People with large gardens want the lawn kept short without mowing it themselves. They need a robotic lawn mower that works alone, returns to a charging dock and goes out again. They will not bury a boundary wire. Trees and house walls hide part of the sky in many of these gardens, and some mowing happens at dusk. Children, pets and garden furniture share the lawn, so the mower must sense a touch and turn away, and it must be safe when somebody presses its stop control or picks it up. It stays outdoors all season, is rinsed with a hose, and is carried by one adult. The owner sets the cutting height from the mower or a phone.

The dock will be designed around the mower, but its power supply already exists.

| Need | Target or limit |
|---|---|
| Cutting width | 280 mm |
| Cutting height | 30 to 80 mm |
| Lawn | up to 4,000 m², all cut within four days of 12 working hours |
| Running time on a charge | 2 h |
| Slope | 25° |
| Length × width × height | at most 750 × 560 × 400 mm |
| Mass, ready to mow | at most 22 kg |
| Protection of the electrical parts | IP45 |
| Charging supply (given) | 21 V, 5 A |
| Safety | IEC 60335-2-107; blades still within 2 s of a stop or a lift |
| Rough handling | 200 N on the stop control; 100 N along the mower at its highest point |
| Volume | 10,000 a year |

## Design

**What the slope and the lawn ask**

1. *Thrust and speed.* I plan on 20 kg, or 196 N. A 25° slope pulls back with 196 × sin 25° = 83 N. Grass adds about a tenth of the wheel load, 18 N. With wheels of 111 mm radius, each of two driven wheels needs 101 × 0.111 / 2 = 5.6 N m. The gear motors give 6.5 N m rated and 12 N m peak. That is 117 N of thrust, or 216 N for a moment, and the second figure loads everything that can meet an obstacle. At 45 rpm the mower does 0.52 m/s and covers 0.52 × 0.28 × 3,600 = about 525 m² an hour before overlap.

2. *Two driven wheels behind, two castors ahead.* The centre of mass should lie about 93 mm ahead of the axle and 146 mm high. The castors touch the ground 326 mm ahead. Nose uphill, they carry 196 × (93 cos 25° − 146 sin 25°) / 326 = 14 N, and the rear wheels 164 N. Nose downhill, the rear wheels keep only 196 × (233 cos 25° − 146 sin 25°) / 326 = 90 N, so braking there asks the most grip. Driving all four wheels would help downhill, but uphill it would add grip on those 14 N only, for two more motors and a steering problem. Different speeds left and right steer this layout.

**A disc between the wheels**

3. *Swinging blades.* A rigid bar blade would take a stone's whole blow in its shaft. Three blades of 0.6 mm stainless steel pivot at 113 mm radius, fold back, and reach 140 mm, which gives the 280 mm cut. A 120 W motor drives the disc directly at 2,800 rpm with 0.4 N m. The shield's skirt hangs 5 mm below the blades. Its radius of 148 mm fixes the castors: they sit 211 mm from the disc's axis and sweep about 57 mm, so roughly 6 mm stays free.

4. *Lift the cutter, not the mower.* Raising the chassis would move 196 N and shift the navigation sensor. Cutter and lift together weigh about 27 N. A stepper with a Tr8 × 2 screw lifts 100 N, and the fine thread holds height without current. If the skirt's front edge lands on a stone, the nose rises at 55 N; 236 mm from the nut, that tilts the cutter with 13 N m. Even one of the two steel rods would see only 13,000 × 55 / 88 / 48.4 = 168 MPa; stainless 303 yields near 240. A rubber bellows closes the gap to the chassis.

**Feeling a touch, a hand and a lift**

5. *The whole lower shell is the bumper.* A front bar would miss contacts at the sides. The shell stands on four rubber posts, together 17 N/mm, and moves 15 mm back. It absorbs ½ × 17 × 15² = 1.9 J. At 0.4 m/s the mower brings 1.6 J, so it must slow near what it sees. How light a side touch it feels is to be tested.

6. *The castors sense lifting.* Off the ground, each stem slides 12 mm down and takes a magnet away from a Hall switch. The stop button moves another magnet over two Hall channels. Either channel, or both castors down, cuts the motor rails and brakes the motors without the controller.

7. *A stem for the worst hit.* If one castor takes all 216 N at its axle, the lever to the lower bearing's middle is 62 mm. On the 9.96 mm stem that is 216 × 62 / 97 = 138 MPa, under the 205 MPa yield of annealed stainless 304. Blows at speed and the notch at the sharp step below are still to be worked out.

**Finding the way without a wire**

8. Satellite positioning alone fails under trees, and cameras fail at dusk. A 3D lidar works in both, and an RTK receiver adds absolute position in the open. The lidar's window spans 296 to 341 mm above the ground, just above the cover. Only the stop button reaches higher, to 305 mm, so the body hides little.

**One dry room**

9. Sealing every unit separately would need many enclosures. A tub and lid hold all boards instead. Eighteen screws outside the seal squeeze a 4 mm silicone ring to 3 mm. The battery has its own bay and hatch below.

10. *Energy.* The 21 V supply suits five lithium cells in series. Five strings give 12.5 Ah and 225 Wh, so two hours allow a mean draw of 112 W.

**Making**

- At 10,000 a year, housings are injection moulded, with draft and even walls. ASA takes the sun outside. PP-GF30 makes tub, lid, hatch, shield and drive wheels because it hardly takes up water. PA6-GF30 makes the warm motor cup and the disc.
- Motor mounts are die-cast aluminium, with bearing and seal seats bored in one chucking.
- Wheel hubs are sintered steel. A 4 mm cross pin carries 12 N m / 12 mm = 1 kN at each side of the shaft.
- Brackets, forks and the lift frame are stamped and folded; castor stems and axles are cold headed.
- The gaskets of the battery hatch and the display's well are die-cut sponge.

**Bought**

- Gear motors, blade motor, lift motor with screw, lidar, navigation computer, antenna, battery, display, bearings, shaft seals, rubber posts, Hall switches and main switch.

**Cables**

- Leads along the tub are pinched in notches of the floor ribs. The blade motor's lead has a loop for 50 mm of lift.
- Leads leave the dry room through split grommets, which go round finished cables.
- The leads to the lid are 650 mm long, so the top can lie beside the mower while still plugged in.

**Assembly and service**

1. Main switch, castors and wheel drives go into the tub.
2. The lift, built aside, drops into its well; blade motor and shield follow from below.
3. Computer, boards and seal go in, then the shell onto its posts.
4. Lid, lidar, button and cover come as one unit, screwed from below.
5. Wheels, disc, blades, battery and hatch come last. Blades and battery can be changed from below without taking the lid off.

**Check against the brief**

| Target | Verdict |
|---|---|
| 280 mm cut | Met: 2 × (113 + 27) = 280 mm |
| 30 to 80 mm height | Met: 88 mm rods − 38 mm guide = 50 mm between stops; software for keys and phone isn't shown |
| 4,000 m² in four days | To be tested; about 700 m² a charge and 5 h a cycle give 2.4 days |
| 2 h running | To be tested; holds at 112 W mean, less in tall grass |
| 25° slope | Torque met, 5.6 of 6.5 N m; grip to be tested, as it needs a coefficient near 0.6 uphill and, just to hold speed downhill, (83 − 18) / 90 = 0.72 with the grass's drag or 83 / 90 = 0.92 without it; slowing down asks more, so steep descents must go tail first, at 83 / 164 = 0.51 |
| Size | Met: about 675 × 500 × 347 mm of 750 × 560 × 400 |
| Mass | Not shown: 20 kg planned of 22, bought parts estimated; to be weighed, and carried by one adult |
| IP45 | To be tested |
| 21 V, 5 A supply | Voltage met, 5 × 4.2 = 21 V; the main board needs a current limiter unless the buyer confirms that the supply holds 5 A itself |
| IEC 60335-2-107, 2 s stop | Not met yet when only the tail is lifted; the rest to be tested |
| 200 N on the button | To be tested; two webs carry it to the lid |
| 100 N on the lidar | Bracket feet see 80 × 18 / 50.7 = 28 MPa; the lid below is to be tested |
| 10,000 a year | Processes chosen for it |

Trade-offs still open:

- The nose is light uphill, so the controller must hold starts there, and braking on tail-first descents, under 1.5 m/s².
- At full speed a bump brings 2.7 J and the shell reaches its fences; full speed must drop to 0.4 m/s (3.1 days for the lawn), or the posts must take more.
- The cutter does not float. Skids lift it over roots, but at the lowest setting a narrow stump 43 to 52 mm high passes under the shell and meets it square. At 216 N, 126 mm below the guides, that tilts the cutter with 27 N m, twice what a stone under the skirt gives. One rod alone would see 300 to 350 MPa, past its yield near 240, so skids up to 52 mm or thicker rods must come before the test.
- With a castor down, the switch should see about 2.3 mT and releases at 3 mT. That margin needs testing.
- The lift screw's tip turns 1 mm below the lid's roof, so the roof must not sag there. The nut ends 31 mm lower, so the screw must be cut shorter.

One miss I don't accept: if only the tail is lifted, the castors stay loaded, and just the inertial sensor can notice the tilt. The handle is at the tail, so the mower can't be released until a lift switch notices a raised tail, whether it is held by handle or shell, and trips the same latches. The wheel drives are bolted fast to the tub, so nothing there moves when the rear wheels lose their load. Still to be worked out is which part gives way, and how far, without tripping at the 90 N that these wheels keep nose downhill. The model doesn't have this switch yet.

design.py (build123d, millimetres) builds the pieces and their assembly, and ends with product, the parts list, where each made piece names the folder of its shop programs. Its other words: bodies: what moves as one, the first standing still; joins: how the copies of a body hold; joints: a tree, each at 0 in the pose drawn; holds_by: the pair that keeps a setting, or hand, or load; lifted: off the floor for this move; stops: copies that meet at the end of a range; couples: gears, screws, belts and cables; rolls: how it runs on the floor; springs: their two ends; cables: drawn only; order: each copy with the way it comes from, and how far; show: about six seconds of the product at work; slack: loose by nature, but captive; along: threaded on before the wire is fixed; slings: cloth or cord fast to two bodies; in_place: wound, tied or threaded where it sits; yearly: how many are made in a year; spec: the ratings, loads, sizes and flows of such a product; drives: what moves each axis; tools: tool points with their payload; unit: two parts of one bought reducer or screw. Part 1 of 4:

FILE: design.py
"""Lidar robot lawn mower with a 280 mm cut. The nose points to -y; the origin is on the ground under the rear axle."""

import math
from functools import cache

from build123d import *


# ---------------------------------------------------------------- body
SKIN = 3.5  # wall of shell and cover
SEAM_GAP = 3  # between the floating shell and the fixed cover; 1.4 is left where the seam is steepest, with the shell pushed from behind
HULL_MIDDLE, HULL_HALF_WIDTH, HULL_HALF_LENGTH = -145, 215, 310
HEM_Z, HEM_RISE = 41, 11  # the skirt's lower edge, and its rise under the nose
SEAM_PROFILE = [(-490, 164), (-440, 169), (-390, 177), (-345, 187), (-300, 201), (-250, 215), (-175, 227), (-110, 236), (-50, 243), (10, 247), (70, 247), (140, 244), (210, 239)]

# Character lines of the cover's left half, from the nose to the waist, lowest first.
SEAM_LINE = [(0, -454, 167), (65, -448, 168), (127, -426, 172), (163, -391, 177), (190, -355, 185), (216, -309, 199), (219, -262, 212), (205, -213, 221), (186, -170, 228)]
SHOULDER_LINE = [(0, -447, 180), (63, -441, 183), (124, -418, 193), (159, -386, 203), (184, -351, 212), (205, -304, 224), (207, -256, 235), (194, -207, 244), (180, -168, 252)]
RIDGE_LINE = [(0, -433, 187), (59, -427, 190), (114, -403, 203), (146, -372, 214), (170, -338, 223), (188, -290, 235), (192, -247, 243), (184, -207, 249), (179, -168, 254)]
VALLEY_LINE = [(0, -427, 190), (55, -421, 191), (106, -397, 200), (136, -366, 210), (159, -332, 219), (177, -287, 231), (182, -245, 240), (176, -206, 248), (178, -168, 255.5)]
LEDGE_LINE = [(0, -408, 229), (39, -401, 231), (76, -379, 234), (103, -346, 238), (121, -314, 240), (138, -278, 245), (151, -242, 250), (164, -206, 254), (177, -168, 257)]
BEVEL_LINE = [(0, -400, 233), (36, -393, 234), (70, -371, 237), (96, -338, 241), (114, -308, 243), (131, -275, 248), (145, -241, 253), (159, -205, 256), (176, -168, 259)]
CROWN_LINE = [(0, -395, 242), (33, -388, 243), (66, -365, 245), (92, -332, 249), (108, -302, 253), (122, -272, 258), (135, -239, 263), (148, -205, 268), (163, -165, 274)]
# The same lines from the waist to the tail
SEAM_TAIL = [(200, -121, 234), (212, -62, 242), (213, 1, 246), (197, 64, 247), (158, 120, 244), (89, 154, 242), (0, 162, 241)]
SHOULDER_TAIL = [(193, -116, 258), (202, -57, 264), (202, 4, 268), (186, 65, 270), (151, 117, 268), (86, 149, 267), (0, 157, 266)]
BEVEL_TAIL = [(189, -115, 264), (198, -56, 270), (198, 4, 274), (182, 63, 276), (148, 114, 274), (84, 145, 273), (0, 153, 272)]
CROWN_TAIL = [(177, -112, 280), (186, -55, 284), (185, 3, 285), (170, 58, 284), (138, 106, 283), (78, 134, 284), (0, 141, 286)]

# Stations of the shell's left half: top of the wall, its foot, the skirt's lip, and the headlight scoop (its depth; where its floor and its sill end, as shares of the wall's height).
SHELL_STATIONS = [
    ((0, -454, 167), (0, -457, 64), (0, -464, 61), 0, 0.91, 0.96),
    ((65, -448, 168), (77, -455, 63), (84, -465, 59), 0, 0.91, 0.96),
    ((127, -426, 172), (146, -443, 63), (154, -467, 53), 0, 0.91, 0.96),
    ((163, -391, 177), (172, -421, 61), (181, -446, 50), 2.5, 0.91, 0.96),
    ((190, -355, 185), (195, -393, 59), (205, -412, 49), 4.5, 0.89, 0.95),
    ((212, -317, 197), (213, -365, 59), (224, -376, 50), 5, 0.83, 0.91),
    ((218, -301, 201), (221, -350, 59), (232, -358, 50), 0, 0.82, 0.89),
    ((218, -258, 213), (237, -296, 62), (246, -300, 53), 0, 0.85, 0.92),
    ((205, -213, 221), (230, -240, 62), (250, -240, 56), 0, 0.85, 0.92),
    ((186, -170, 228), (206, -184, 62), (249, -178, 57), 0, 0.85, 0.92)]
SHELL_CREASES = (2, 5, 6, 9)
FOOT_TAIL = [(214, -123, 62), (223, -63, 62), (223, 1, 62), (209, 76, 62), (174, 151, 62), (101, 198, 62), (0, 210, 62)]
LIP_TAIL = [(245, -118, 56), (239, -60, 56), (231, 1, 56), (215, 79, 56), (179, 156, 56), (105, 207, 56), (0, 219, 56)]
SHELL_OPENING = [(60, -429, 60), (117, -410, 30), (184, -326, 20), (184, -284, 6), (148, -278, 8), (148, -222, 10), (176, -212, 10), (168, -172, 40), (186, -90, 60), (186, 64, 12), (134, 79, 10), (134, 122, 15), (80, 146, 30)]
SHELL_RIBS, SHELL_RIB_T = [((190, -166), (190, 120), 200), ((150, -272), (240, -272), 176)], 3.4  # a beam over each wheel and a knee at each front post: ends and lower edge
TAIL_NOTCH = [(112, 0, 0), (92, 128, 20)]  # lets a hand in to the handle and the main switch

AXLE_Z = 111
ARCH_OUTER_R, ARCH_INNER_R, ARCH_TAIL_ANGLE, ARCH_LEAD = 132, 120, 19, 6  # the arch is drawn out forward by its lead
FENDER_X, FENDER_LEAN = 248, 0.035  # outer face at the hem, and its lean
FENDER_ANGLES = (146, 132, 118, 100, 80, 58, 38, 14)
FENDER_SIDE_ROOT = [(229, -282, 20), (214, -260, 116), (204, -251, 144)]
FENDER_TOP_ROOT = [(184, -224, 177), (176, -193, 198), (192, -104, 231), (192, 0, 245), (175, 64, 237), (150, 112, 200), (140, 135, 145)]

# Outlines on the top, left halves from front to rear, the bonnet's from rear to front.
RECESS_RIM = [(0, -238), (44, -223), (69, -184), (84, -142), (96, -91), (102, -30), (99, 27), (88, 76), (62, 116), (0, 126)]
RECESS_FLOOR = [(0, -231), (40, -217), (62, -181), (75, -140), (86, -91), (91, -32), (88, 24), (78, 72), (56, 110), (0, 119)]
INLAY_OUTLINE = [(0, -229), (39, -215), (60, -180), (73, -139), (84, -91), (88, -36), (83, 10), (60, 40), (0, 49)]
BONNET_OUTLINE = [(0, -249, 120), (62, -232, 5), (73, -262, 20), (48, -377, 22), (0, -386, 130)]
BONNET_GROOVE = [(46, -356), (53, -251), (64, -268)]
BONNET_SCREWS = [(32, -268), (26, -360)]
INLAY_SCREWS = [(55, -168), (56, -100), (66, 10)]
TRIM_WALL, TRIM_GAP = 2.8, 0.3
RAIN_STUDS, RAIN_CHANNEL, RAIN_CHANNEL_DEPTH = [(4, -243), (-4, -243)], (22, 18, 3, (0, -241)), 1.2
DRAIN_Y = -226  # the front boss's notch runs on to the lowest point of the recess

LIDAR_Y, LIDAR_D, LIDAR_TOP, LIDAR_FOOT = -23, 93, 347, 274
LIDAR_WINDOW, LIDAR_SCREW = (296, 341), 22
PEDESTAL_D, PEDESTAL_TOP = 130, 291
PANEL_Y, PANEL_Z, PANEL_TILT, PANEL_T = -170, 280.8, 4.3, 2.2
PANEL_SCREWS, PANEL_DEPTH = [(31, -24), (31, 16)], 9
PANEL_WINDOW, WELL_OPENING = (72, 68, 3, (0, 6)), (92, 88, 10.5)  # in the inlay and in the cover
DISPLAY_WELL, WELL_Y, WELL_WALL, WELL_DEPTH = (79, 75, 4), -164.3, 3.6, 4.2  # the lid rises round the display board to this depth under the panel
WELL_GASKET_T, WELL_GASKET_SQUEEZE = 4, 1.25  # the least squeeze; the arched inlay adds up to 0.5
WELL_FRONT_TOWER, WELL_SIDE_TOWER = (0, -212, 262), (50, -146, 268)  # three screws draw the inlay down on the gasket, and these towers of the lid set its squeeze
WELL_BOSS_D, WELL_NOTCH = 8.4, 11  # the inlay's bosses on those towers, and their notches in the cover
PANEL_OUTLINE = [(30, -47, 40), (53, -26, 14), (38, 50, 12)]
PANEL_DENT = [(40, -70, 10), (66, -22, 10), (43, 59, 14)]
KEYPAD_OUTLINE = [(19, -29, 2), (24, -39, 2), (34, -37, 6), (47, -24, 11), (34, 46, 9)]
KEYPAD_T, KEY_PITCH, KEY_Y, DISPLAY_SIZE, DISPLAY_Y = 0.8, 17, 31, (54, 30), -3
KEYPAD_LAP = 1.5  # the keypad is bonded to the display's rim all round
BUTTON_OUTLINE = [(0, 55, 200), (48, 60, 4), (54, 102, 8), (0, 110, 200)]
BUTTON_TOP, BUTTON_Y, BUTTON_FIELD = 305, 82, (6, 0.5)  # the sunk field on its top: margin and depth
BUTTON_STROKE, BUTTON_POSTS, BUTTON_COLLAR_Z, BUTTON_WALL = 6, [(30, BUTTON_Y), (-30, BUTTON_Y)], 277, 3.5

# Nose and corner trims, left halves as (x, z) and (y, z).
BEZEL_Y, BEZEL_WALL, BEZEL_RIM, PORT_DEPTH = -448, 2.5, 16, 39
BEZEL_OUTLINE = [(108, 69, 6), (118, 84, 8), (105, 149, 12)]
PORT_FRAME = [(77, 69.5, 1), (60, 120, 8)]
PORT_OUTLINE = [(62, 76, 3), (52, 110, 4)]
NOSE_TRIM_OUTLINE = [(44, 131, 2), (56, 141, 2), (90, 138, 2), (102, 82, 4), (96, 76, 3), (79, 75.5, 0.5), (79, 72.5, 0.5), (103, 72.5, 5), (113, 84, 6), (101, 145, 9), (53, 146, 2), (42, 137, 2)]
NOSE_PEGS = [(24, 134), (97, 132), (105, 90)]
CORNER_TRIM_OUTLINE = [(-320, 190, 0.6), (-362, 177, 1), (-365, 171.5, 0.6), (-338, 178, 1), (-370, 93, 14), (-406, 85, 1.5), (-411, 79, 0.6), (-361, 85, 20)]
CORNER_PEGS, CORNER_PEG_D = [(-335, 168), (-359, 106)], 2.4
BEZEL_APRON = [(96, -446, 0), (96, -449, 0), (0, -460, 800)]  # closes the gap to the sill, as (x, y)
BEZEL_SCREWS, PILLAR_X, PILLAR_Z, PILLAR_T, PILLAR_DEPTH = [(88, 80), (88, 136)], (78, 95), (53, 172), 4.4, 19
TONGUE, CONTACT_X, CONTACT_Z, CONTACT_T, CONTACT_LENGTH = (30, 22, 28), 27, 91, 0.8, 28  # charging tongue in the port
CONTACT_SLEEVE = (3.2, 5)  # contact and terminal are clamped on this, not on the plastic
# The four posts give 17 N a mm in shear: the 15 mm take 1.9 J at 255 N, and the mower, slowed to 0.4 m/s near what the lidar sees, brings 1.6 J
BUMP_MAGNET, BUMP_RANGE, BUMP_PLAY = (0, -407, 130), (-5, 15), 2.5

# ---------------------------------------------------------------- wheels
TYRE_R, TREAD_R, RIM_R, LUGS = AXLE_Z, 104, 99, 30
WHEEL_X, WHEEL_WIDTH = 199, 39.5  # inner face, and the rim's width
CAP_FACE, SPOKES, POCKET_R, POCKET_SPAN, POCKET_DEPTH = 45, 5, 88, 55, 6
LEDGE_WIDTH, LEDGE_DEPTH = 6, 3  # the step along each pocket's long side
WHEEL_WEB, HUB_D, HUB_Z, HUB_FLANGE_D, HUB_FLANGE_Z, HUB_PCD = 4, 26, (-9, 22), 78, (5, 13), 62
WHEEL_SHAFT_D, WHEEL_PIN_D, WHEEL_PIN_Z = 12, 4, -2

# ---------------------------------------------------------------- chassis
WALL, RIM_Z, FLOOR_Z, SUMP_Z = 4, 165, 112, 56
TUB_OUTLINE = [(72, -390, 20), (112, -345, 25), (112, -95, 15), (160, -62, 15), (160, 54, 12), (108, 68, 12), (108, 118, 20)]
STEP_OUTLINE = [(200, -420, 0), (200, -44, 0), (110, -44, 20), (75, -31, 20)]  # the raised floor over the cutter
WALL_GAP, FLANK_WALL = 21, (-252, -78)
FLANGE_OUT, GROOVE, GROOVE_DEPTH, SEAL_SIZE = 6.5, (-0.8, 3.8), 3, (2.8, 4)
LUGS_AT = [((45, -401.5), -90), ((100.5, -375), -42), ((123.5, -278), 0), ((123.5, -205), 0), ((123.5, -125), 0), ((171.5, -46), 0), ((171.5, 45.5), 0), ((119.5, 100), 0), ((66, 129.5), 90)]  # a lid screw, and the way out of the wall
LID_SCREWS = [at for at, _ in LUGS_AT]
LUG_WIDTH, LUG_REACH, LUG_ROOT, GUSSET_T, GUSSET_DEPTH = 16, 6.5, 18, 2.8, 26
LID_PIN, LID_PIN_D, LID_PIN_HEIGHT = (123.5, -170), 6, 14
FRONT_WING = [(101, -357, 0), (154, -373, 24), (190, -265, 30), (190, -208, 12), (114, -208, 0)]
REAR_WING = [(110, 67, 0), (163, 55, 0), (171, 64, 4), (171, 110, 14), (110, 110, 0)]
POSTS, POST_D, POST_HEIGHT, POST_CUP = [(170, -245, RIM_Z), (152, 97, RIM_Z)], 20, 30, 16
POST_THREAD, POST_STUD, POST_PLATES, FENCE_T, FENCE_LAP = 6, 18, (2, 7.5), 3.6, 8
POST_SLEEVE = (6.4, 10)  # a post's screw is tightened on this, not on the plastic
HANDLE_X, HANDLE_Y, HANDLE_Z = 59.5, 150, 132  # its cheeks, its lip and the lip's lower edge
SWITCH_AT, SWITCH_HOLE, SWITCH_PANEL = (74, 114.4, 96), 23, 2.2
LID_Z, HUMP_Z, HUMP = 190, 256, (164, 356, 30, (0, -72))
COVER_TOWERS = [(88, -285, 244), (128, -5, 272)]
LID_RIBS = [((-1, -285), (88, -285), 222), ((45, -256), (45, -365), 208), ((70, -5), (128, -5), 235), *(((70, y), (104, y), 228) for y in (-200, -150, -100)), *(((70, y), (150, y), 215) for y in (-40, 35))]  # the two along the nose stop short of the hump, so that rain runs off
BAY, BAY_TOP, BATTERY, BATTERY_Y = (103, 115, 5, (0, 44)), 133, (98, 100, 74), 39
BATTERY_SOCKET_X, BATTERY_LEAD_Y = -20, 95
STRAP_SCREW, STRAP_T, STRAP_WIDTH, STRAP_LENGTH = (63, BATTERY_Y), 2.5, 36, 144
HATCH, HATCH_SCREWS, GASKET_T, GASKET_GAP = (186, 136, 10, (0, 44)), [(87, -10), (87, 44), (87, 98)], 4, 2.7
MOUNT_X, MOUNT_T, MOUNT_SCREW, MOUNT_BORE, MOUNT_NOSE, MOTOR_PCD = 172, 4, 28, 52, 16, 38
WHEEL_BEARING, WHEEL_SEAL, MOTOR_PILOT = (12, 24, 6), (12, 22, 7), 2  # bearing 6901, shaft seal 12 x 22 x 7
BRACKET_T, BRACKET_WIDTH, BRACKET_LENGTH, BRACKET_FOOT, BRACKET_TOE, BRACKET_HOLE, BRACKET_Z = 2, 76, 72, (28, 54), 62, 22, HUMP_Z + 5
COMPUTER_SCREWS, COMPUTER_AT = [(56, -28), (56, 28)], (0, -294, 132)
ANTENNA, VENT, GROMMET_HOLE, WIDE_HOLE = (0, -325), (-92, -130), 12, 20  # the wide hole passes an RJ45 or a VH plug, the other a PH plug
CHARGE_GROMMET, CASTOR_GROMMET, LIDAR_GROMMET, PANEL_GROMMET = (-45, -356), (85, -311), (0, LIDAR_Y), (-46, -222)
CHARGE_LEAD, RAIN_LEAD, PAIR_X, LIDAR_LEAD, CASTOR_LEAD = 2.5, 1.2, 2, 6, 3
FLAT_SEAL_T, FLAT_SEAL_GAP = 1, 0.8  # under vent and antenna
MAGNET_D, MAGNET_H = 10, 4
PRESS_FIT = 0.08  # a moulded seat is this much under its housing or bush; knurls, and bushes as sold
SEAT_FIT = 0.005  # a bored seat is this much under its bearing (K7); a shoulder holds the ring
BONDED_SEAL, BONDED_SEAL_GAP = (4.5, 7, -0.15, 1.15), 1  # under the screws of gear motors and cover; the gap is its steel ring, and its lip stands out on both sides
PILOT = {2.9: 2.3, 3.5: 2.7, 4.2: 3.2}  # holes for thread-forming screws
CLEAR = {2.9: 3.2, 3.5: 3.9, 4.2: 4.6}

# Boards: outline, screws and sockets in each board's own frame
BOARD_T, BOARD_CORNER = 1.6, 3
MAIN_BOARD, MAIN_AT, MAIN_SCREWS = (140, 116), (0, 32, 145), [(40, -30), (40, 42)]
MAIN_REST = (50, -45)  # a pin under the front sockets takes the push of their plugs
SOCKETS = {"battery": (0, 50), "pack thermistor": (-16, 52), "charger": (-58, -50), "left motor": (61, 12), "right motor": (-61, 12), "blade motor": (0, -49), "lift motor": (52, -52), "bump": (-32, -52),
           "right castor": (-44, -52), "left castor": (28, -52), "home": (-32, 52), "stop": (-63, -18), "panel": (63, -18), "computer": (34, 52)}
SENSOR_BOARD, SENSOR_SCREW, SENSOR_SOCKET, HALL = (56, 24), (22, 0), (0, 7), (2.2, -9.5)
BUMP_BOARD_AT, HOME_BOARD_AT, STOP_BOARD_AT = (0, -372, 124), (0, -218, 244), (0, BUTTON_Y + HALL[1], 244)
DISPLAY_BOARD, DISPLAY_BOARD_Y, DISPLAY_SOCKET, RAIN_SOCKET, DISPLAY_PLUG = (74, 70), 5, (-14, -22), (12, -22), (0, -25.5)

# ---------------------------------------------------------------- castors
CASTOR, CASTOR_R, CASTOR_WIDTH, TRAIL = (139, -341), 42, 30, 15
CASTOR_BEARING, TOWER_Z = (10, 26, 8), 100  # bearing 6000-2RS
CIRCLIP_T, CIRCLIP_B, CIRCLIP_LUG, CIRCLIP_GAP, CIRCLIP_HOLE = 1.2, 2.8, 4.7, 5.3, 2  # DIN 472 26 x 1.2; it holds the lower bearing when the stem drops
CIRCLIP_GROOVE, CIRCLIP_SLOT, CIRCLIP_Z, HOUSING_LIP = 27.2, 1.3, -1.4, 3.6  # its groove, from the bearing's lower face, and the housing's lip below the tower
HOUSING_D, HOUSING_BORE, HOUSING_LAND, TOWER_D = (36, 34), 23, 8, 43  # the steel housing of the bearings, foot and head
FORK_T, FORK_GAP, FORK_TOP, FORK_LENGTH, FORK_EYE_R, AXLE_D = 3, 32, 92, 34, 11, 8
STEM_COLLAR_D, STEM_PLAY, STEM_TIP, CASTOR_DROP = 14, 0.04, 184, 12  # off the ground, the stem slides down in its bearings onto its clip
STEM_CLIP, STEM_MAGNET, STEM_SOCKET = (9, 18.5, 1.1), (6, 3), 3  # the magnet lies flush in the stem's tip
DROP_SWITCH, DROP_SWITCH_AT, DROP_SWITCH_SCREW, DROP_SWITCH_FLANGE = (28, 19, 6), (0, 6.5, 182), (8, 15), 3  # from the swivel's axis
WING_HOLE = (146, -296)

# ---------------------------------------------------------------- cutter; heights count from the blades
CUT_WIDTH, CUT_RANGE, CUT_Z, DISC_Y = 280, (30, 80), 55, -182
BLADES, BLADE, BLADE_TAIL, BLADE_HOLE, BLADE_BEVEL = 3, (35, 18, 0.6), 8, 6, 20
PIVOT_R = CUT_WIDTH / 2 - BLADE[0] + BLADE_TAIL
DISC_R, DISC_Z, DISC_WALL, DISC_PCD = 122, 1.2, 3, 34
BLADE_HUB, BLADE_FLANGE, BLADE_SHAFT_D, BLADE_PIN_D, BLADE_PIN_Z = (18, 4), (46, 14, 20), 8, 3, 9
SHIELD_R, SHIELD_WALL, SHIELD_SCREW_R, SKIRT_DROP = 148, 2.5, 33.5, 5  # the skirt reaches below the blades
SKIDS, SKID_PITCH, SKID_REACH, SKID_TOP, SHIELD_WINDOW = 5, 11, 28, 16, (42, 61, 8)
PLATE_D, PLATE_T, PLATE_RELIEF = 132, 3, (36, 7)  # cools the blade motor; its reliefs clear the cup's gate
BLADE_MOTOR_D, MOTOR_PILOT_D = 57, 24
CUP_R, CUP_WALL, CUP_Z, ARM_Z, CUP_TOP = 42, 3, (28, 32.5), (131, 135), 145
WELL_R, COLLAR_Z, CUFF = 45, 130, 9
ROD, ROD_D, ROD_THREAD, LIFT_Y, LEAD = (50, 78), 8, 10, 88, 2
ROD_SLOT = (9.6, 8.15)  # the right rod only keeps the cup from turning, so that the arm may swell
FRAME_T, FRAME_Z, FRAME_BACK = 3, (151, 245), 122
FRAME_BASE, FRAME_HEAD = [(77, 64, 3), (77, 114, 3), (58, 114, 2)], [(58, 68, 3), (21, 68, 3), (21, 109, 4)]  # left halves of its flanges
FRAME_SCREWS, FRAME_WINDOW = [(68, 72), (68, 106)], (70, 44, 8)
BUSH = (8, 10, 10, 15, 1)
GUIDE_Z = (FRAME_Z[0] + FRAME_T - CUT_RANGE[0] + BUSH[4], FRAME_Z[1] - FRAME_T - CUT_RANGE[1] - BUSH[4])  # the bushes' flanges end the stroke
HOME_MAGNET = (0, -47, 154)
PLATE_Z = CUP_Z[0] - PLATE_T

# Notches in three floor ribs on each side pinch the cables that run the tub's length; a lane is its x and its width
COMB_RIBS, LANE_Z = (DISC_Y - 20, DISC_Y + 30, DISC_Y + FRAME_SCREWS[0][1]), FLOOR_Z + WALL + 5.5
LANES = {"blade motor": (88, 6), "computer": (99, 4), "charger": (-88, 2 * CHARGE_LEAD), "bump": (-99, 4), "left castor": (78, CASTOR_LEAD), "right castor": (-78, CASTOR_LEAD)}

# ---------------------------------------------------------------- helpers
def polar(r, angle):
    return r * math.cos(math.radians(angle)), r * math.sin(math.radians(angle))


def flipped(points):
    return [(-p[0], *p[1:]) for p in points]


def both(points):
    """The places given, and those on the other side."""
    return list(points) + flipped(points)


def whole(half):
    """A closed outline from its left half."""
    return list(half) + flipped([p for p in half[::-1] if p[0]])


def between(a, b, share):
    return tuple(u + (v - u) * share for u, v in zip(a, b))


def grown(points, by):
    """An outline of corners (u, v) or (u, v, radius), moved outward."""
    turn = math.copysign(1, sum(a[0] * b[1] - a[1] * b[0] for a, b in zip(points, points[1:] + points[:1])))
    out = []
    for a, p, b in zip(points[-1:] + points[:-1], points, points[1:] + points[:1]):
        m, n = ((Vector(v[:2]) - Vector(u[:2])).normalized().cross(Vector(0, 0, turn)) for u, v in ((a, p), (p, b)))
        q = Vector(p[:2]) + (m + n) * (by / (1 + m.dot(n)))
        out.append((q.X, q.Y, *(max(r + by * math.copysign(1, m.cross(n).Z * turn), 0.3) for r in p[2:])))
    return out


def outline(corners, plane=Plane.XY):
    """A face from corners (u, v, radius); a radius of 0 stays sharp."""
    path = []
    for a, p, b in zip(corners[-1:] + corners[:-1], corners, corners[1:] + corners[:1]):
        at = Vector(p[:2])
        m, n = ((Vector(q[:2]) - at).normalized() for q in (a, b))
        half = math.radians(m.get_angle(n)) / 2
        leg, bulge = p[2] / math.tan(half), p[2] / math.sin(half) - p[2]
        path.append((at + m * leg, at + (m + n).normalized() * bulge, at + n * leg))
    edges = []
    for (start, middle, end), following in zip(path, path[1:] + path[:1]):
        edges += [Edge.make_three_point_arc(start, middle, end)] if (start - end).length > 1e-6 else []
        edges.append(Edge.make_line(end, following[0]))
    return plane * Face(Wire(edges))


def oblong(width, length, radius, at=(0, 0)):
    return [(at[0] + i * width / 2, at[1] + j * length / 2, radius) for i, j in ((1, -1), (1, 1), (-1, 1), (-1, -1))]


def square(half, at=(0, 0)):
    return [(x, y) for x, y, _ in oblong(2 * half, 2 * half, 0, at)]


def prism(corners, z0, z1, draft=0, plane=Plane.XY):
    """The outline carried from z0 to z1 along the plane's normal, narrowing by the draft."""
    start = outline(corners, plane.offset(z0))
    if not draft:
        return Solid.extrude(start, plane.z_dir * (z1 - z0))
    end = outline(grown(corners, -abs(z1 - z0) * math.tan(math.radians(draft))), plane.offset(z1))
    return Solid.make_loft([start.outer_wire(), end.outer_wire()], ruled=True)


def post(at, d, z0, z1, draft=0, plane=Plane.XY):
    """A round of diameter d at z0, narrowing toward z1 by the draft."""
    base = Plane(plane.from_local_coords((*at[:2], z0)), x_dir=plane.x_dir, z_dir=plane.z_dir * math.copysign(1, z1 - z0))
    height = abs(z1 - z0)
    return Solid.make_cone(d / 2, d / 2 - height * math.tan(math.radians(draft)), height, base) if draft else Solid.make_cylinder(d / 2, height, base)


def turned(profile):
    """A solid of revolution about z from corners (r, z) or (r, z, radius)."""
    return Solid.revolve(outline([(*p, 0)[:3] for p in profile], Plane.XZ), 360, Axis.Z)


def rib(a, b, width, z0, z1, draft=0.6):
    """A rib from a to b that stands on z0."""
    side = (Vector(b) - Vector(a)).normalized().cross(Vector(0, 0, width / 2))
    return prism([(p.X, p.Y, 0) for p in (Vector(a) + side, Vector(b) + side, Vector(b) - side, Vector(a) - side)], z0, z1, draft)


def curve(points, closed=False):
    if len(points) == 2:
        return Edge.make_line(*points)
    return Edge.make_spline([Vector(p) for p in points], periodic=closed, parameters=list(range(len(points) + closed)))


def stack(rings):
    """A solid ruled from ring to ring; a ring is a list of stretches, and each meeting of two is a crease."""
    return Solid.make_loft([Wire([curve(stretch) for stretch in ring]) for ring in rings], ruled=True)


def below_surface(height, drop, x=260, y0=-470, y1=200):
    """All that lies under a doubly curved surface, lowered by drop."""
    poles = lambda a, b, c: [a, b * 2 - (a + c) / 2, c]
    rows = [poles(*(Vector(u, v, height(u, v) - drop) for u in (-x, 0, x))) for v in (y0, (y0 + y1) / 2, y1)]
    return Solid.extrude(Face.make_bezier_surface([poles(*column) for column in zip(*rows)]), Vector(0, 0, -420))


def one(shape):
    """The solid that a boolean left."""
    (solid,) = shape.solids()
    return solid


SIDE = Plane.YZ  # sketches as (y, z), carried along +x
FRONT = Plane.XZ  # sketches as (x, z), carried along -y


# ---------------------------------------------------------------- body
def dome_z(x, y):
    return 297 - (y + 25) ** 2 / 2500 - (x / 200) ** 2 * (14 + 34 * ((y - 10) / 330) ** 2)


def deck_z(x, y):
    """The floor of the recess round the lidar."""
    return 288 - (y + 10) ** 2 / 4300


def inset(p, wall):
    return p[0] * (1 - wall / HULL_HALF_WIDTH), HULL_MIDDLE + (p[1] - HULL_MIDDLE) * (1 - wall / HULL_HALF_LENGTH), p[2] - wall


def hull_ring(front, tail, wall, creases=None):
    """A ring round the body from its left half, split at the creases."""
    front, tail = [inset(p, wall) for p in front], [inset(p, wall) for p in tail]
    creases = creases or (len(front) - 1,)
    flank = [front[a:b + 1] for a, b in zip(creases, creases[1:])]
    nose = flipped(front[creases[0]:0:-1]) + front[:creases[0] + 1]
    return [nose, *flank, whole(front[-1:] + tail), *(flipped(s[::-1]) for s in flank[::-1])]


def level(points, z):
    return [(x, y, z) for x, y, _ in points]


def blend(a, b, share):
    return [between(p, q, share) for p, q in zip(a, b)]


def below_seam(rise, reach=300):
    line = [(-reach, y, z + rise) for y, z in [(-560, 160), *SEAM_PROFILE, (280, 235)]]
    corners = [line[-1], (-reach, line[-1][1], -20), (-reach, line[0][1], -20), line[0]]
    edges = [Edge.make_spline([Vector(p) for p in line]), *(curve(pair) for pair in zip(corners, corners[1:]))]
    return Solid.extrude(Face(Wire(edges)), Vector(2 * reach, 0, 0))


def below_hem(rise, reach=300):
    hem = HEM_Z + rise
    arch = prism(whole([(170, 0, 0), (150, hem - 2, 0), (80, hem + HEM_RISE, 200)]), 420, 560, plane=FRONT)
    notch = prism(grown(whole(TAIL_NOTCH), rise), -150, -260, plane=FRONT)
    return prism(oblong(2 * reach, 840, 0, (0, -140)), -20, hem) + arch + notch


def smooth_prism(half, by, z0, z1):
    return Solid.extrude(Face(Wire(curve([(*p, z0) for p in grown(whole(half), by)], closed=True))), Vector(0, 0, z1 - z0))


def seat_z(height, at):
    """Where the boss of bonnet or inlay meets its cup in the cover."""
    return round(height(*at)) - 13


def trim_seats():
    return [(at, seat_z(dome_z, at)) for at in both(BONNET_SCREWS)] + [(at, seat_z(deck_z, at)) for at in both(INLAY_SCREWS)]


WELL_TOWERS = [WELL_FRONT_TOWER, *both([WELL_SIDE_TOWER])]
LID_TOWERS = both(COVER_TOWERS) + WELL_TOWERS


@cache
def cover_form(wall):
    """The cover as a solid body, with its surface set in by wall."""
    hem, hem_tail = blend(SEAM_LINE, SHOULDER_LINE, -0.5), blend(SEAM_TAIL, SHOULDER_TAIL, -0.5)
    top, top_tail = blend(BEVEL_LINE, CROWN_LINE, 2), blend(BEVEL_TAIL, CROWN_TAIL, 2)
    edge = [blend(SHOULDER_TAIL, BEVEL_TAIL, k / 4) for k in range(5)]
    lines = [(level(hem, 120), level(hem_tail, 120)), (hem, hem_tail), *zip((SHOULDER_LINE, RIDGE_LINE, VALLEY_LINE, LEDGE_LINE, BEVEL_LINE), edge), (top, top_tail), (level(top, 340), level(top_tail, 340))]
    rim = [(*p, dome_z(*p)) for p in grown(whole(RECESS_RIM), wall / 2)]
    floor = [(*p, deck_z(*p)) for p in grown(whole(RECESS_FLOOR), wall / 2)]
    mouth, throat = ([(x, y, z - 0.85 * wall) for x, y, z in blend(floor, rim, share)] for share in (1.5, -0.5))
    funnel = Solid.make_loft([Wire(curve(ring, closed=True)) for ring in (level(throat, 250), throat, mouth, level(mouth, 330))], ruled=True)
    with BuildPart() as form:
        add(stack([hull_ring(front, tail, wall) for front, tail in lines]))
        add(below_surface(dome_z, wall), mode=Mode.INTERSECT)
        add(funnel - below_surface(deck_z, wall), mode=Mode.SUBTRACT)
        add(smooth_prism(INLAY_OUTLINE, wall - TRIM_GAP, 250, 330) - below_surface(deck_z, TRIM_WALL + wall), mode=Mode.SUBTRACT)
        add(prism(grown(whole(BONNET_OUTLINE), wall + TRIM_GAP), 200, 330) - below_surface(dome_z, TRIM_WALL + wall), mode=Mode.SUBTRACT)
        add([post(at, 9 + 1.7 * wall, z - wall, z + 12, -2) for at, z in trim_seats()], mode=Mode.SUBTRACT)
    return one(form.part)


def shell_rings(wall):
    """The wall's rings from the top down: top, floor of the scoop, its sill, foot, lip."""
    sunk = lambda p, depth: (p[0] - 0.8 * depth, p[1] + 0.6 * depth, p[2])
    top = [sunk(between(s[0], s[1], -0.1), s[3] / 2) for s in SHELL_STATIONS]
    floor = [sunk(between(s[0], s[1], s[4]), s[3]) for s in SHELL_STATIONS]
    sill = [between(s[0], s[1], s[5]) for s in SHELL_STATIONS]
    lip = [s[2] for s in SHELL_STATIONS]
    top_tail = blend(SEAM_TAIL, FOOT_TAIL, -0.1)
    flare = lambda line: level([inset(p, -1.5) for p in line], 20)
    lines = [(level(top, 300), level(top_tail, 300)), (top, top_tail), (floor, blend(SEAM_TAIL, FOOT_TAIL, 0.85)), (sill, blend(SEAM_TAIL, FOOT_TAIL, 0.92)),
             ([s[1] for s in SHELL_STATIONS], FOOT_TAIL), (lip, LIP_TAIL), (flare(lip), flare(LIP_TAIL))]
    return [hull_ring(front, tail, wall, SHELL_CREASES) for front, tail in lines]


def on_arch(r, angle):
    """A point of the wheel arch, as (y, z)."""
    y, z = polar(r, angle)
    return y - ARCH_LEAD * (1 - y / r) / 2, AXLE_Z + z


def fender_form(wall):
    """The left fender as a solid body: a swelling of the side that becomes the hood over the wheel."""
    def set_in(x, y, z):
        k = 1 - wall / math.hypot(y, max(z - AXLE_Z, 0))
        return x - wall, y * k, min(z, AXLE_Z + (z - AXLE_Z) * k)

    def ring(side, top, tail):
        side, top, tail = ([set_in(*p) for p in line] for line in (side, top, tail))
        return [side, side[-1:] + top, top[-1:] + tail, tail + side[:1]]

    arch, front = [(FENDER_X, *on_arch(ARCH_OUTER_R, a)) for a in FENDER_ANGLES], -ARCH_OUTER_R - ARCH_LEAD
    upright = ring([(FENDER_X, front - 2, 15), (FENDER_X, front + 2, 116), arch[0]], arch[1:], [(FENDER_X, ARCH_OUTER_R, 15)])
    outer = [[(x - (z - HEM_Z) * FENDER_LEAN, y, z) for x, y, z in stretch] for stretch in upright]
    root = ring(FENDER_SIDE_ROOT, FENDER_TOP_ROOT, [(140, 139, 15)])
    buried = [[(100, y * 0.8, z * 0.8) for _, y, z in stretch] for stretch in root]
    return stack([buried, root, outer])


def mirrored(shape):
    return shape.mirror(Plane.YZ)


@cache
def shell_form(wall):
    """The lower shell as a solid body, with its surface set in by wall."""
    with BuildPart() as form:
        add(stack(shell_rings(wall)))
        add(fender_form(wall))
        add(mirrored(fender_form(wall)))
        add(below_seam(-SEAM_GAP / 2 - wall), mode=Mode.INTERSECT)
        add([post(at, POST_CUP + 2 * wall, z + POST_HEIGHT + SKIN - wall, 270, -2) for *at, z in both(POSTS)], mode=Mode.SUBTRACT)
    return one(form.part)


def arch_opening(x0, x1):
    """The wheel's opening in the left fender; it runs out under the hood's tail."""
    at = lambda r, angle: Vector(x0, *on_arch(r, angle))
    tip, foot = at(ARCH_OUTER_R + 12, ARCH_TAIL_ANGLE - 1.5), -108 - ARCH_LEAD
    corners = [at(ARCH_INNER_R, ARCH_TAIL_ANGLE + 1), tip, Vector(x0, tip.Y + 4, 5), Vector(x0, foot, 5), Vector(x0, foot, 50), at(ARCH_INNER_R, 202)]
    edges = [Edge.make_three_point_arc(corners[-1], at(ARCH_INNER_R, 90), corners[0]), *(curve(pair) for pair in zip(corners, corners[1:]))]
    return Solid.extrude(Face(Wire(edges)), Vector(x1 - x0, 0, 0))


def nose_window(ahead=70):
    """The bezel's room, back to its seat on the pillars, and the holes of its screws."""
    holes = [post(at, CLEAR[3.5], -BEZEL_SEAT + 1, -BEZEL_SEAT - PILLAR_T - 1, plane=FRONT) for at in both(BEZEL_SCREWS)]
    return prism(grown(whole(BEZEL_OUTLINE), TRIM_GAP), -BEZEL_SEAT, -BEZEL_SEAT + ahead, -1, FRONT) + holes


def pillar_back(z):
    """The rear face of a pillar's strip at this height."""
    return BEZEL_SEAT - 1 + PILLAR_T - (PILLAR_Z[1] - z) * math.tan(math.radians(0.55))


def left_pillar():
    """A web that ties the sill to the top flange, and a strip on it to which the bezel is screwed."""
    (x0, x1), (z0, z1), y = PILLAR_X, PILLAR_Z, BEZEL_SEAT - 1 + PILLAR_T / 2
    return rib((x0, BEZEL_Y - 20), (x0, BEZEL_SEAT + PILLAR_DEPTH), PILLAR_T, z1, z0, 0.55) + rib((x0, y), (x1, y), PILLAR_T, z1, BEZEL_OUTLINE[0][1] + 1, 0.55)


def peg_holes(x0=190, x1=260):
    return [post(at, CORNER_PEG_D + 0.2, x0, x1, plane=SIDE) for at in CORNER_PEGS]


def make_shell():
    ribs = [one(rib(a, b, SHELL_RIB_T, 250, z, 0.55) & shell_form(SKIN / 2)) for a, b, z in SHELL_RIBS]
    with BuildPart() as shell:
        add(shell_form(0))
        add(shell_form(SKIN) - [left_pillar(), mirrored(left_pillar())], mode=Mode.SUBTRACT)
        add(below_hem(0), mode=Mode.SUBTRACT)
        add(prism(whole(SHELL_OPENING), 150, 280) - below_seam(-SEAM_GAP / 2 - SKIN - 1.5), mode=Mode.SUBTRACT)
        add([arch_opening(145, 270), mirrored(arch_opening(145, 270)), nose_window()], mode=Mode.SUBTRACT)
        add(ribs + [mirrored(part) for part in ribs])
        add(peg_holes() + [mirrored(hole) for hole in peg_holes()], mode=Mode.SUBTRACT)
        # The sleeves of the four posts' screws
        add([post(at, POST_SLEEVE[1] + 0.1, z + POST_HEIGHT - 1, z + POST_HEIGHT + 4) for *at, z in both(POSTS)], mode=Mode.SUBTRACT)
    return shell.part


def well_notches():
    """The inlay's three bosses pass the cover in these; the front one also drains the recess."""
    (x, y, _), r = WELL_SIDE_TOWER, WELL_NOTCH / 2 - 0.5
    return [oblong(2 * x + WELL_NOTCH, WELL_NOTCH, r, (0, y)), oblong(WELL_NOTCH, WELL_Y - DRAIN_Y, r, (0, (WELL_Y + DRAIN_Y) / 2))]


def make_cover():
    with BuildPart() as cover:
        add(cover_form(0))
        add(cover_form(SKIN), mode=Mode.SUBTRACT)
        add(below_seam(SEAM_GAP / 2), mode=Mode.SUBTRACT)
        # Collar that guides the stop button, the openings under the inlay, and a drain at the lowest point of the recess
        add(prism(grown(whole(BUTTON_OUTLINE), 2.6), 283.5, BUTTON_COLLAR_Z, 1))
        add(prism(grown(whole(BUTTON_OUTLINE), 0.5), BUTTON_COLLAR_Z - 1, 295, -1), mode=Mode.SUBTRACT)
        add([post((0, LIDAR_Y), LIDAR_D + 12, 265, 295), *(prism(opening, 268, 295) for opening in (oblong(*WELL_OPENING, (0, WELL_Y)), *well_notches()))], mode=Mode.SUBTRACT)
        add(prism(oblong(*RAIN_CHANNEL), 270, 285, -10) - below_surface(dome_z, RAIN_CHANNEL_DEPTH), mode=Mode.SUBTRACT)
        add([post(at, CLEAR[3.5], z - SKIN - 1, z + 1) for at, z in trim_seats()], mode=Mode.SUBTRACT)
        add([post(at, 2.5, 265, 285) for at in RAIN_STUDS], mode=Mode.SUBTRACT)
        # Bosses that stand on the lid's towers
        add([post(at, 9.5, dome_z(*at) - 1.5, z, 1) for *at, z in both(COVER_TOWERS)])
        add([post(at, PILOT[4.2] + 0.1, z, dome_z(*at) - 3.2, 0.5) for *at, z in both(COVER_TOWERS)], mode=Mode.SUBTRACT)
    return cover.part


def trim_bosses(height, places):
    """Bosses under bonnet or inlay, and their pilot holes."""
    return ([post(at, 7.6, height(*at) - 1.4, seat_z(height, at), 1) for at in both(places)],
            [post(at, PILOT[3.5], seat_z(height, at), height(*at) - 2.5, 0.5) for at in both(places)])


def bonnet_groove():
    """A V that starts at a point, and widens and deepens toward the panel."""
    on_dome = lambda p, depth: Vector(*p, dome_z(*p) - depth)
    tip, inner, outer = BONNET_GROOVE
    sections = []
    for share, depth in ((0.02, 0.3), (0.3, 1.3), (0.65, 1.75), (1, 1.7)):
        a, b = between(tip, inner, share), between(tip, outer, share)
        sections.append(Wire.make_polygon([on_dome((a[0] - 0.8, a[1]), -0.3), on_dome(between(a, b, 0.2), depth), on_dome((b[0] + 0.8, b[1]), -0.3)]))
    return Solid.make_loft(sections)


def make_bonnet():
    bosses, pilots = trim_bosses(dome_z, BONNET_SCREWS)
    with BuildPart() as bonnet:
        add(prism(whole(BONNET_OUTLINE), 200, 330))
        add(below_surface(dome_z, 0), mode=Mode.INTERSECT)
        add(below_surface(dome_z, TRIM_WALL - 0.1), mode=Mode.SUBTRACT)
        add([bonnet_groove(), mirrored(bonnet_groove())], mode=Mode.SUBTRACT)
        add(bosses)
        add(pilots, mode=Mode.SUBTRACT)
    return bonnet.part


PANEL_PLANE = Plane(Location((0, PANEL_Y, PANEL_Z), (PANEL_TILT, 0, 0)))


def inlay_form(wall):
    """The inlay's upper face, with the lidar's pedestal, as a solid body set in by wall."""
    foot, top = PEDESTAL_D / 2 + 14 - wall / 4, LIDAR_D / 2 + 8
    pedestal = turned([(0, 270), (foot, 270), (foot, 284 - wall), (top, PEDESTAL_TOP - wall, 8), (0, PEDESTAL_TOP - wall)])
    return below_surface(deck_z, wall) + Pos(0, LIDAR_Y) * pedestal


def make_inlay():
    bosses, pilots = trim_bosses(deck_z, INLAY_SCREWS)
    with BuildPart() as inlay:
        add(smooth_prism(INLAY_OUTLINE, -2 * TRIM_GAP, 250, 330))
        add(inlay_form(0), mode=Mode.INTERSECT)
        add(inlay_form(TRIM_WALL - 0.1), mode=Mode.SUBTRACT)
        # Bosses that stand on the lid's towers round the well
        add([post(at, WELL_BOSS_D, deck_z(*at) - 1.4, z, 1) for *at, z in WELL_TOWERS])
        add([post(at, PILOT[4.2] + 0.1, z, deck_z(*at) - 3.2, 0.5) for *at, z in WELL_TOWERS], mode=Mode.SUBTRACT)
        add(prism(whole(PANEL_DENT), 0, 2, -55, PANEL_PLANE), mode=Mode.SUBTRACT)
        add([post((0, LIDAR_Y), LIDAR_D + 6, 270, 300), prism(oblong(*PANEL_WINDOW), -9, 9, plane=PANEL_PLANE)], mode=Mode.SUBTRACT)
        add(bosses)
        add(pilots, mode=Mode.SUBTRACT)
    return inlay.part


KEYS = [(KEY_PITCH * (k - 1.5), KEY_Y) for k in range(4)]
KEY_MAT_SQUEEZE = 0.55  # at each end of its rim


def panel_openings(play, lap=0):
    return [oblong(*(v + play - 2 * lap for v in DISPLAY_SIZE), 1, (0, DISPLAY_Y)), *(oblong(10 + play, 6 + play, 2.5, at) for at in KEYS)]


def make_panel():
    """Carries keypad, display and display board."""
    with BuildPart() as panel:
        add(prism(whole(PANEL_OUTLINE), 0, PANEL_T, 8))
        add(prism(grown(whole(KEYPAD_OUTLINE), 0.2), PANEL_T - KEYPAD_T, PANEL_T + 1), mode=Mode.SUBTRACT)
        add([prism(opening, -1, PANEL_T) for opening in panel_openings(0.4)], mode=Mode.SUBTRACT)
        add([post(at, 6, 0, -PANEL_DEPTH, 1) for at in both(PANEL_SCREWS)])
        add([post(at, PILOT[2.9], -PANEL_DEPTH, 0, 0.5) for at in both(PANEL_SCREWS)], mode=Mode.SUBTRACT)
    return panel.part


def make_keypad():
    with BuildPart() as keypad:
        with BuildSketch():
            add(outline(whole(KEYPAD_OUTLINE)))
            add([outline(opening) for opening in panel_openings(0.4, KEYPAD_LAP)], mode=Mode.SUBTRACT)
        extrude(amount=KEYPAD_T)
    return keypad.part


def make_key_mat():
    """Four keys on a web. Its rim is drawn at its free height; squeezed between display board and panel, it seals the keys' holes."""
    rim, foot = oblong(68, 15, 3, (0, KEY_Y)), -PANEL_DEPTH - KEY_MAT_SQUEEZE
    with BuildPart() as mat:
        add([prism(rim, 0, foot, 1), prism(rim, 0, KEY_MAT_SQUEEZE, 5)])
        add([prism(grown(rim, -2), foot, -1, 1), prism(grown(rim, -2), 0, KEY_MAT_SQUEEZE, -5)], mode=Mode.SUBTRACT)
        add([prism(oblong(10, 6, 2.5, at), 0, PANEL_T + 0.8, 2) for at in KEYS])
        add([post(at, 4, -1, -PANEL_DEPTH + 5.25, 2) for at in KEYS])
    return mat.part


def make_display():
    with BuildPart() as display:
        add(prism(oblong(DISPLAY_SIZE[0] + 2, DISPLAY_SIZE[1] + 5, 1, (0, DISPLAY_Y)), -4, 0))
        add(prism(oblong(*DISPLAY_SIZE, 1, (0, DISPLAY_Y)), 0, PANEL_T - KEYPAD_T))
    return display.part


def well_gasket_edges():
    return [grown(oblong(*DISPLAY_WELL), by) for by in (0, WELL_WALL)]


def make_well_gasket():
    """Closed-cell EPDM sponge between the lid's well and the inlay; drawn at its free height, and squeezed by a third."""
    inner, outer = well_gasket_edges()
    with BuildPart() as gasket:
        with BuildSketch():
            add(outline(outer))
            add(outline(inner), mode=Mode.SUBTRACT)
        extrude(amount=WELL_GASKET_T)
    return gasket.part


def button_form(wall):
    shoulder = BUTTON_TOP - 2 - 0.6 * wall
    body = prism(grown(whole(BUTTON_OUTLINE), -wall), BUTTON_COLLAR_Z - 2 - wall, shoulder, 1)
    rim = grown(whole(BUTTON_OUTLINE), -wall - (shoulder - BUTTON_COLLAR_Z + 2 + wall) * math.tan(math.radians(1)))
    return body + prism(rim, shoulder, BUTTON_TOP - wall, 45)


BUTTON_WEB, BUTTON_WEB_X, BUTTON_FOOT_Z = (2.8, 47.6, 1.1), 16, HUMP_Z + BUTTON_STROKE
BUTTON_TUBE_Z, BUTTON_MAGNET_Z = BUTTON_FOOT_Z + 2, BUTTON_FOOT_Z + 0.5  # the tubes stay clear of the lid, so that a push on one end also takes the magnet down


def make_stop_button():
    ceiling = BUTTON_TOP - BUTTON_WALL
    with BuildPart() as button:
        add(button_form(0))
        add(prism(grown(whole(BUTTON_OUTLINE), 2.5), BUTTON_COLLAR_Z - 2, BUTTON_COLLAR_Z))
        add(button_form(BUTTON_WALL), mode=Mode.SUBTRACT)
        add(prism(grown(whole([(x, y, r + BUTTON_FIELD[0]) for x, y, r in BUTTON_OUTLINE]), -BUTTON_FIELD[0]), BUTTON_TOP, BUTTON_TOP - BUTTON_FIELD[1], 45), mode=Mode.SUBTRACT)
        # Two guide tubes, the magnet's stem, and two webs that land on the lid and take the hand's force
        add([prism(oblong(*BUTTON_WEB, at), ceiling + 0.5, BUTTON_FOOT_Z, 0.7) for at in both([(BUTTON_WEB_X, BUTTON_Y)])])
        add([post(at, 9, ceiling, BUTTON_TUBE_Z, 0.5) for at in BUTTON_POSTS] + [post((0, BUTTON_Y), 14, ceiling, BUTTON_MAGNET_Z, 0.8)])
        add([post(at, 5.7, BUTTON_TUBE_Z, ceiling, 0.5) for at in BUTTON_POSTS] + [post((0, BUTTON_Y), 9.2, BUTTON_FOOT_Z, ceiling, 0.5)], mode=Mode.SUBTRACT)
        add(post((0, BUTTON_Y), MAGNET_D + 0.18, BUTTON_FOOT_Z, BUTTON_MAGNET_Z + MAGNET_H, 0.6), mode=Mode.SUBTRACT)
    return button.part


PORT_BACK = BEZEL_Y + PORT_DEPTH
BEZEL_SEAT = BEZEL_Y + BEZEL_RIM


def port_form(wall):
    """The room of the charging port round its tongue, grown by wall."""
    port = prism(grown(whole(PORT_OUTLINE), 0.8 * wall), -BEZEL_Y + 4, -PORT_BACK - wall, 2, FRONT)
    return port - prism(oblong(TONGUE[0] - 2 * wall, TONGUE[1] - 2 * wall, 4 - wall, (0, CONTACT_Z)), -PORT_BACK - 3 * wall - 1, -PORT_BACK + TONGUE[2] - wall, 1, FRONT)


def bezel_form(wall):
    """The nose bezel as a solid body, open to the rear: plate, port frame, port and charging tongue."""
    face = -BEZEL_Y - wall
    plate = prism(grown(whole(BEZEL_OUTLINE), -wall), -BEZEL_Y - BEZEL_RIM - wall, face, 1, FRONT)
    duct = prism(grown(whole(PORT_OUTLINE), 1.3 + 2 * wall), -BEZEL_Y - BEZEL_RIM, -PORT_BACK - BEZEL_WALL - wall, 2, FRONT)
    frame = prism(grown(whole(PORT_FRAME), -0.4 - wall), face - 1, face + 3, 8, FRONT)
    return plate + frame + duct - port_form(wall)

def make_nose_bezel():
    back, sill, (_, magnet_y, magnet_z) = -BEZEL_Y - BEZEL_WALL, BEZEL_OUTLINE[0][1] + 0.3, BUMP_MAGNET
    with BuildPart() as bezel:
        add(bezel_form(0))
        add(bezel_form(BEZEL_WALL), mode=Mode.SUBTRACT)
        add(prism(whole(BEZEL_APRON), sill - 1, sill + 4) & prism(oblong(200, BEZEL_WALL, 0, (0, sill + BEZEL_WALL / 2)), back + 1, back + 14, 1, FRONT))
        # Four bosses that stand on the shell's pillars, the bump magnet's stem and the contacts' holes
        add([post(at, 8, back + 1, -BEZEL_SEAT, 0.6, FRONT) for at in both(BEZEL_SCREWS)])
        add([post(at, PILOT[3.5] + 0.1, -BEZEL_SEAT, back, 0.5, FRONT) for at in both(BEZEL_SCREWS)], mode=Mode.SUBTRACT)
        add(post((0, magnet_z), 14, back + 1, -magnet_y, 0.5, FRONT))
        add([post((0, magnet_z), 9.4, -magnet_y, back, 0.5, FRONT), post((0, magnet_z), MAGNET_D + 0.15, -magnet_y, -magnet_y + MAGNET_H, 0.6, FRONT)], mode=Mode.SUBTRACT)
        add([post(at, CONTACT_SLEEVE[1] + 0.1, -PORT_BACK - 4, -PORT_BACK + 1, plane=FRONT) for at in both([(CONTACT_X, CONTACT_Z)])], mode=Mode.SUBTRACT)
        add([post(at, 2.6, back - 1, -BEZEL_Y + 1, plane=FRONT) for at in both(NOSE_PEGS)], mode=Mode.SUBTRACT)
    return bezel.part


def make_nose_trim():
    with BuildPart() as trim:
        add(prism(whole(NOSE_TRIM_OUTLINE), -BEZEL_Y, -BEZEL_Y + 1.8, plane=FRONT))
        add([post(at, 2.5, -BEZEL_Y, -BEZEL_Y - BEZEL_WALL, plane=FRONT) for at in both(NOSE_PEGS)])
    return trim.part


def folded(path, thickness, radius):
    """The section of a bent sheet; the path runs along one face, and the metal lies to its left."""
    points = [Vector(p) for p in path]
    ways = [(b - a).normalized() for a, b in zip(points, points[1:])]
    normals = [Vector(-w.Y, w.X) for w in ways]
    near, far = [(*path[0], 0)], [(*tuple(points[0] + normals[0] * thickness)[:2], 0)]
    for p, m, n in zip(points[1:], normals, normals[1:]):
        inside = m.cross(n).Z > 0
        near.append((p.X, p.Y, radius + thickness * inside))
        far.append((*tuple(p + (m + n) * (thickness / (1 + m.dot(n))))[:2], radius + thickness * (not inside)))
    return near + [(*path[-1], 0), (*tuple(points[-1] + normals[-1] * thickness)[:2], 0)] + far[::-1]


CONTACT_WIDTH, CONTACT_FOOT, CONTACT_BEND_R = 14, (-7, CONTACT_X - TONGUE[0] / 2 - 0.2), 2.4


def make_charging_contact():
    """Its foot lies on z = 0 with the screw at the origin; its blade rises along the tongue."""
    with BuildPart() as contact:
        add(prism(folded([(CONTACT_FOOT[0], 0), (CONTACT_FOOT[1], 0), (CONTACT_FOOT[1], CONTACT_LENGTH)], CONTACT_T, CONTACT_BEND_R), -CONTACT_WIDTH / 2, CONTACT_WIDTH / 2, plane=FRONT))
        add(prism(oblong(60, CONTACT_WIDTH, 2, (CONTACT_FOOT[0] + 30, 0)), 0, CONTACT_LENGTH), mode=Mode.INTERSECT)
        add(prism(oblong(CONTACT_WIDTH, 60, 2, (0, CONTACT_LENGTH - 30)), -30, 30, plane=SIDE), mode=Mode.INTERSECT)
        Hole(1.7)
    return contact.part


def scoop_floor():
    """The floor of the left headlight scoop."""
    top, bottom = shell_rings(0)[1:3]
    return Face.make_surface_from_curves(curve(top[1]), curve(bottom[1]))


def make_left_corner_trim():
    behind = lambda x: Solid.extrude(Pos(x, 0, 0) * scoop_floor(), Vector(-60, 0, 0))
    with BuildPart() as trim:
        add(prism(CORNER_TRIM_OUTLINE, 150, 260, plane=SIDE))
        add(behind(2.2), mode=Mode.INTERSECT)
        add(behind(0.1), mode=Mode.SUBTRACT)
        add([(post(at, CORNER_PEG_D, 150, 260, plane=SIDE) & behind(1)) - behind(-2.8) for at in CORNER_PEGS])
    return trim.part


def make_right_corner_trim():
    with BuildPart() as trim:
        add(make_left_corner_trim())
        mirror(about=Plane.YZ, mode=Mode.REPLACE)
    return trim.part


def make_lidar_base():
    r, top = LIDAR_D / 2, LIDAR_WINDOW[0] - LIDAR_FOOT
    with BuildPart() as base:
        add(turned([(0, 0), (r + 2.5, 0, 0.8), (r + 2.5, top - 4, 1), (r, top - 3.6), (r, top - 2.4), (r + 1.2, top - 2.2, 0.6), (r + 1.2, top, 0.8), (0, top)]))
        add([post(at, 4, 0, 9) for at in square(LIDAR_SCREW)], mode=Mode.SUBTRACT)
    return base.part


def make_lidar_window():
    with BuildPart() as window:
        add(post((0, 0), LIDAR_D - 1, *(z - LIDAR_FOOT for z in LIDAR_WINDOW)))
    return window.part


def make_lidar_cap():
    r, bottom, top = LIDAR_D / 2, LIDAR_WINDOW[1] - LIDAR_FOOT, LIDAR_TOP - LIDAR_FOOT
    with BuildPart() as cap:
        add(turned([(0, bottom), (r, bottom), (r, top - 2), (r - 1.5, top), (0, top)]))
        with Locations((0, 0, top)), PolarLocations(r, 60):
            Box(4, 2, 6, mode=Mode.SUBTRACT)
    return cap.part


def make_lidar_bracket():
    """A hat section along y; its feet lie on z = 0."""
    half, rise, toe = BRACKET_LENGTH / 2, LIDAR_FOOT - BRACKET_Z - BRACKET_T, BRACKET_TOE
    with BuildPart() as bracket:
        add(prism(folded([(-toe, 0), (-half, 0), (-half, rise), (half, rise), (half, 0), (toe, 0)], BRACKET_T, BRACKET_T), -BRACKET_WIDTH / 2, BRACKET_WIDTH / 2, plane=SIDE))
        add(prism(oblong(BRACKET_WIDTH, 2 * toe, 3), 0, rise + BRACKET_T), mode=Mode.INTERSECT)
        with Locations(square(LIDAR_SCREW)), Locations((0, 0, rise)):
            Cylinder(2.25, 3 * BRACKET_T, mode=Mode.SUBTRACT)
        with GridLocations(2 * BRACKET_FOOT[0], 2 * BRACKET_FOOT[1], 2, 2):
            Hole(CLEAR[4.2] / 2)
        Hole(BRACKET_HOLE / 2)
    return bracket.part


# ---------------------------------------------------------------- wheels; their axis is z, outward from the inner face
RIM_TAPER, RIM_BORE, BARB_Z = 0.4, RIM_R - 3.3, 34.9
HUB_SCREWS = [polar(HUB_PCD / 2, 360 * k / SPOKES) for k in range(SPOKES)]


def barb_windows():
    """The core reaches through these to form the underside of each barb; a rod through them pushes the cap off."""
    window = prism(oblong(4.4, 10.4, 0, (RIM_BORE - 1.7, 0)), 0, BARB_Z, 0.55)
    return [Rot(0, 0, 360 * k / SPOKES) * window for k in range(SPOKES)]


def make_wheel():
    web, bore = HUB_FLANGE_Z[1], RIM_BORE
    with BuildPart() as wheel:
        add(turned([(RIM_R, 0), (RIM_R - RIM_TAPER, WHEEL_WIDTH), (bore + 0.05, WHEEL_WIDTH), (bore - 0.2, web + WHEEL_WEB, 0.6),
                    (HUB_D / 2 + 0.6, web + WHEEL_WEB), (HUB_D / 2 + 0.1, web + WHEEL_WEB - 0.5), (HUB_D / 2 + 0.1, web + 0.5), (HUB_D / 2 + 0.6, web), (bore - 0.2, web, 0.6), (bore, 0)]))
        # Five barbs that hold the cap
        with PolarLocations(0, SPOKES):
            add(prism([(bore + 1, BARB_Z, 0), (bore - 0.7, BARB_Z, 0), (bore - 0.7, BARB_Z + 1.5, 0), (bore + 0.1, WHEEL_WIDTH - 0.3, 0), (bore + 1, WHEEL_WIDTH - 0.3, 0)], -4.5, 4.5, plane=FRONT))
        add(barb_windows(), mode=Mode.SUBTRACT)
        # Ribs on both sides of the web, and the hub's screws
        add(post((0, 0), HUB_FLANGE_D + 8, web, 1, 1) - post((0, 0), HUB_FLANGE_D + 2, web, 0, -1))
        with PolarLocations(0, 2 * SPOKES, 18):
            add(rib((HUB_FLANGE_D / 2 + 3, 0), (bore + 1, 0), 2.8, web + 1, 1.5))
            add(rib((HUB_FLANGE_D / 2 + 1, 0), (bore + 1, 0), 2.8, web + WHEEL_WEB - 1, 29))
        with Locations(HUB_SCREWS):
            Hole(2.75)
    return wheel.part


def tyre_lug():
    """A paddle across the tread that runs out over the shoulder."""
    ring = lambda z, tip, root, crest: Wire.make_polygon([(RIM_R + 2, -root, z), (tip, -crest, z), (tip, crest, z), (RIM_R + 2, root, z)])
    return Solid.make_loft([ring(0, TYRE_R - 0.01, 3.6, 1.4), ring(WHEEL_WIDTH - 2, TYRE_R - 0.5, 3.2, 1), ring(WHEEL_WIDTH + 1.6, TREAD_R + 2.5, 2, 0.9)], ruled=True)


def make_tyre():
    with BuildPart() as tyre:
        add(turned([(RIM_R, 0), (TREAD_R + 0.5, 0), (TREAD_R, WHEEL_WIDTH - 1, 3), (RIM_R + 2.6, WHEEL_WIDTH + 2), (RIM_R + 0.9, WHEEL_WIDTH + 2), (RIM_R + 0.8, WHEEL_WIDTH - 0.5), (RIM_R - RIM_TAPER * (1 - 0.5 / WHEEL_WIDTH), WHEEL_WIDTH - 0.5)]))
        with PolarLocations(0, LUGS):
            add(tyre_lug())
    return tyre.part
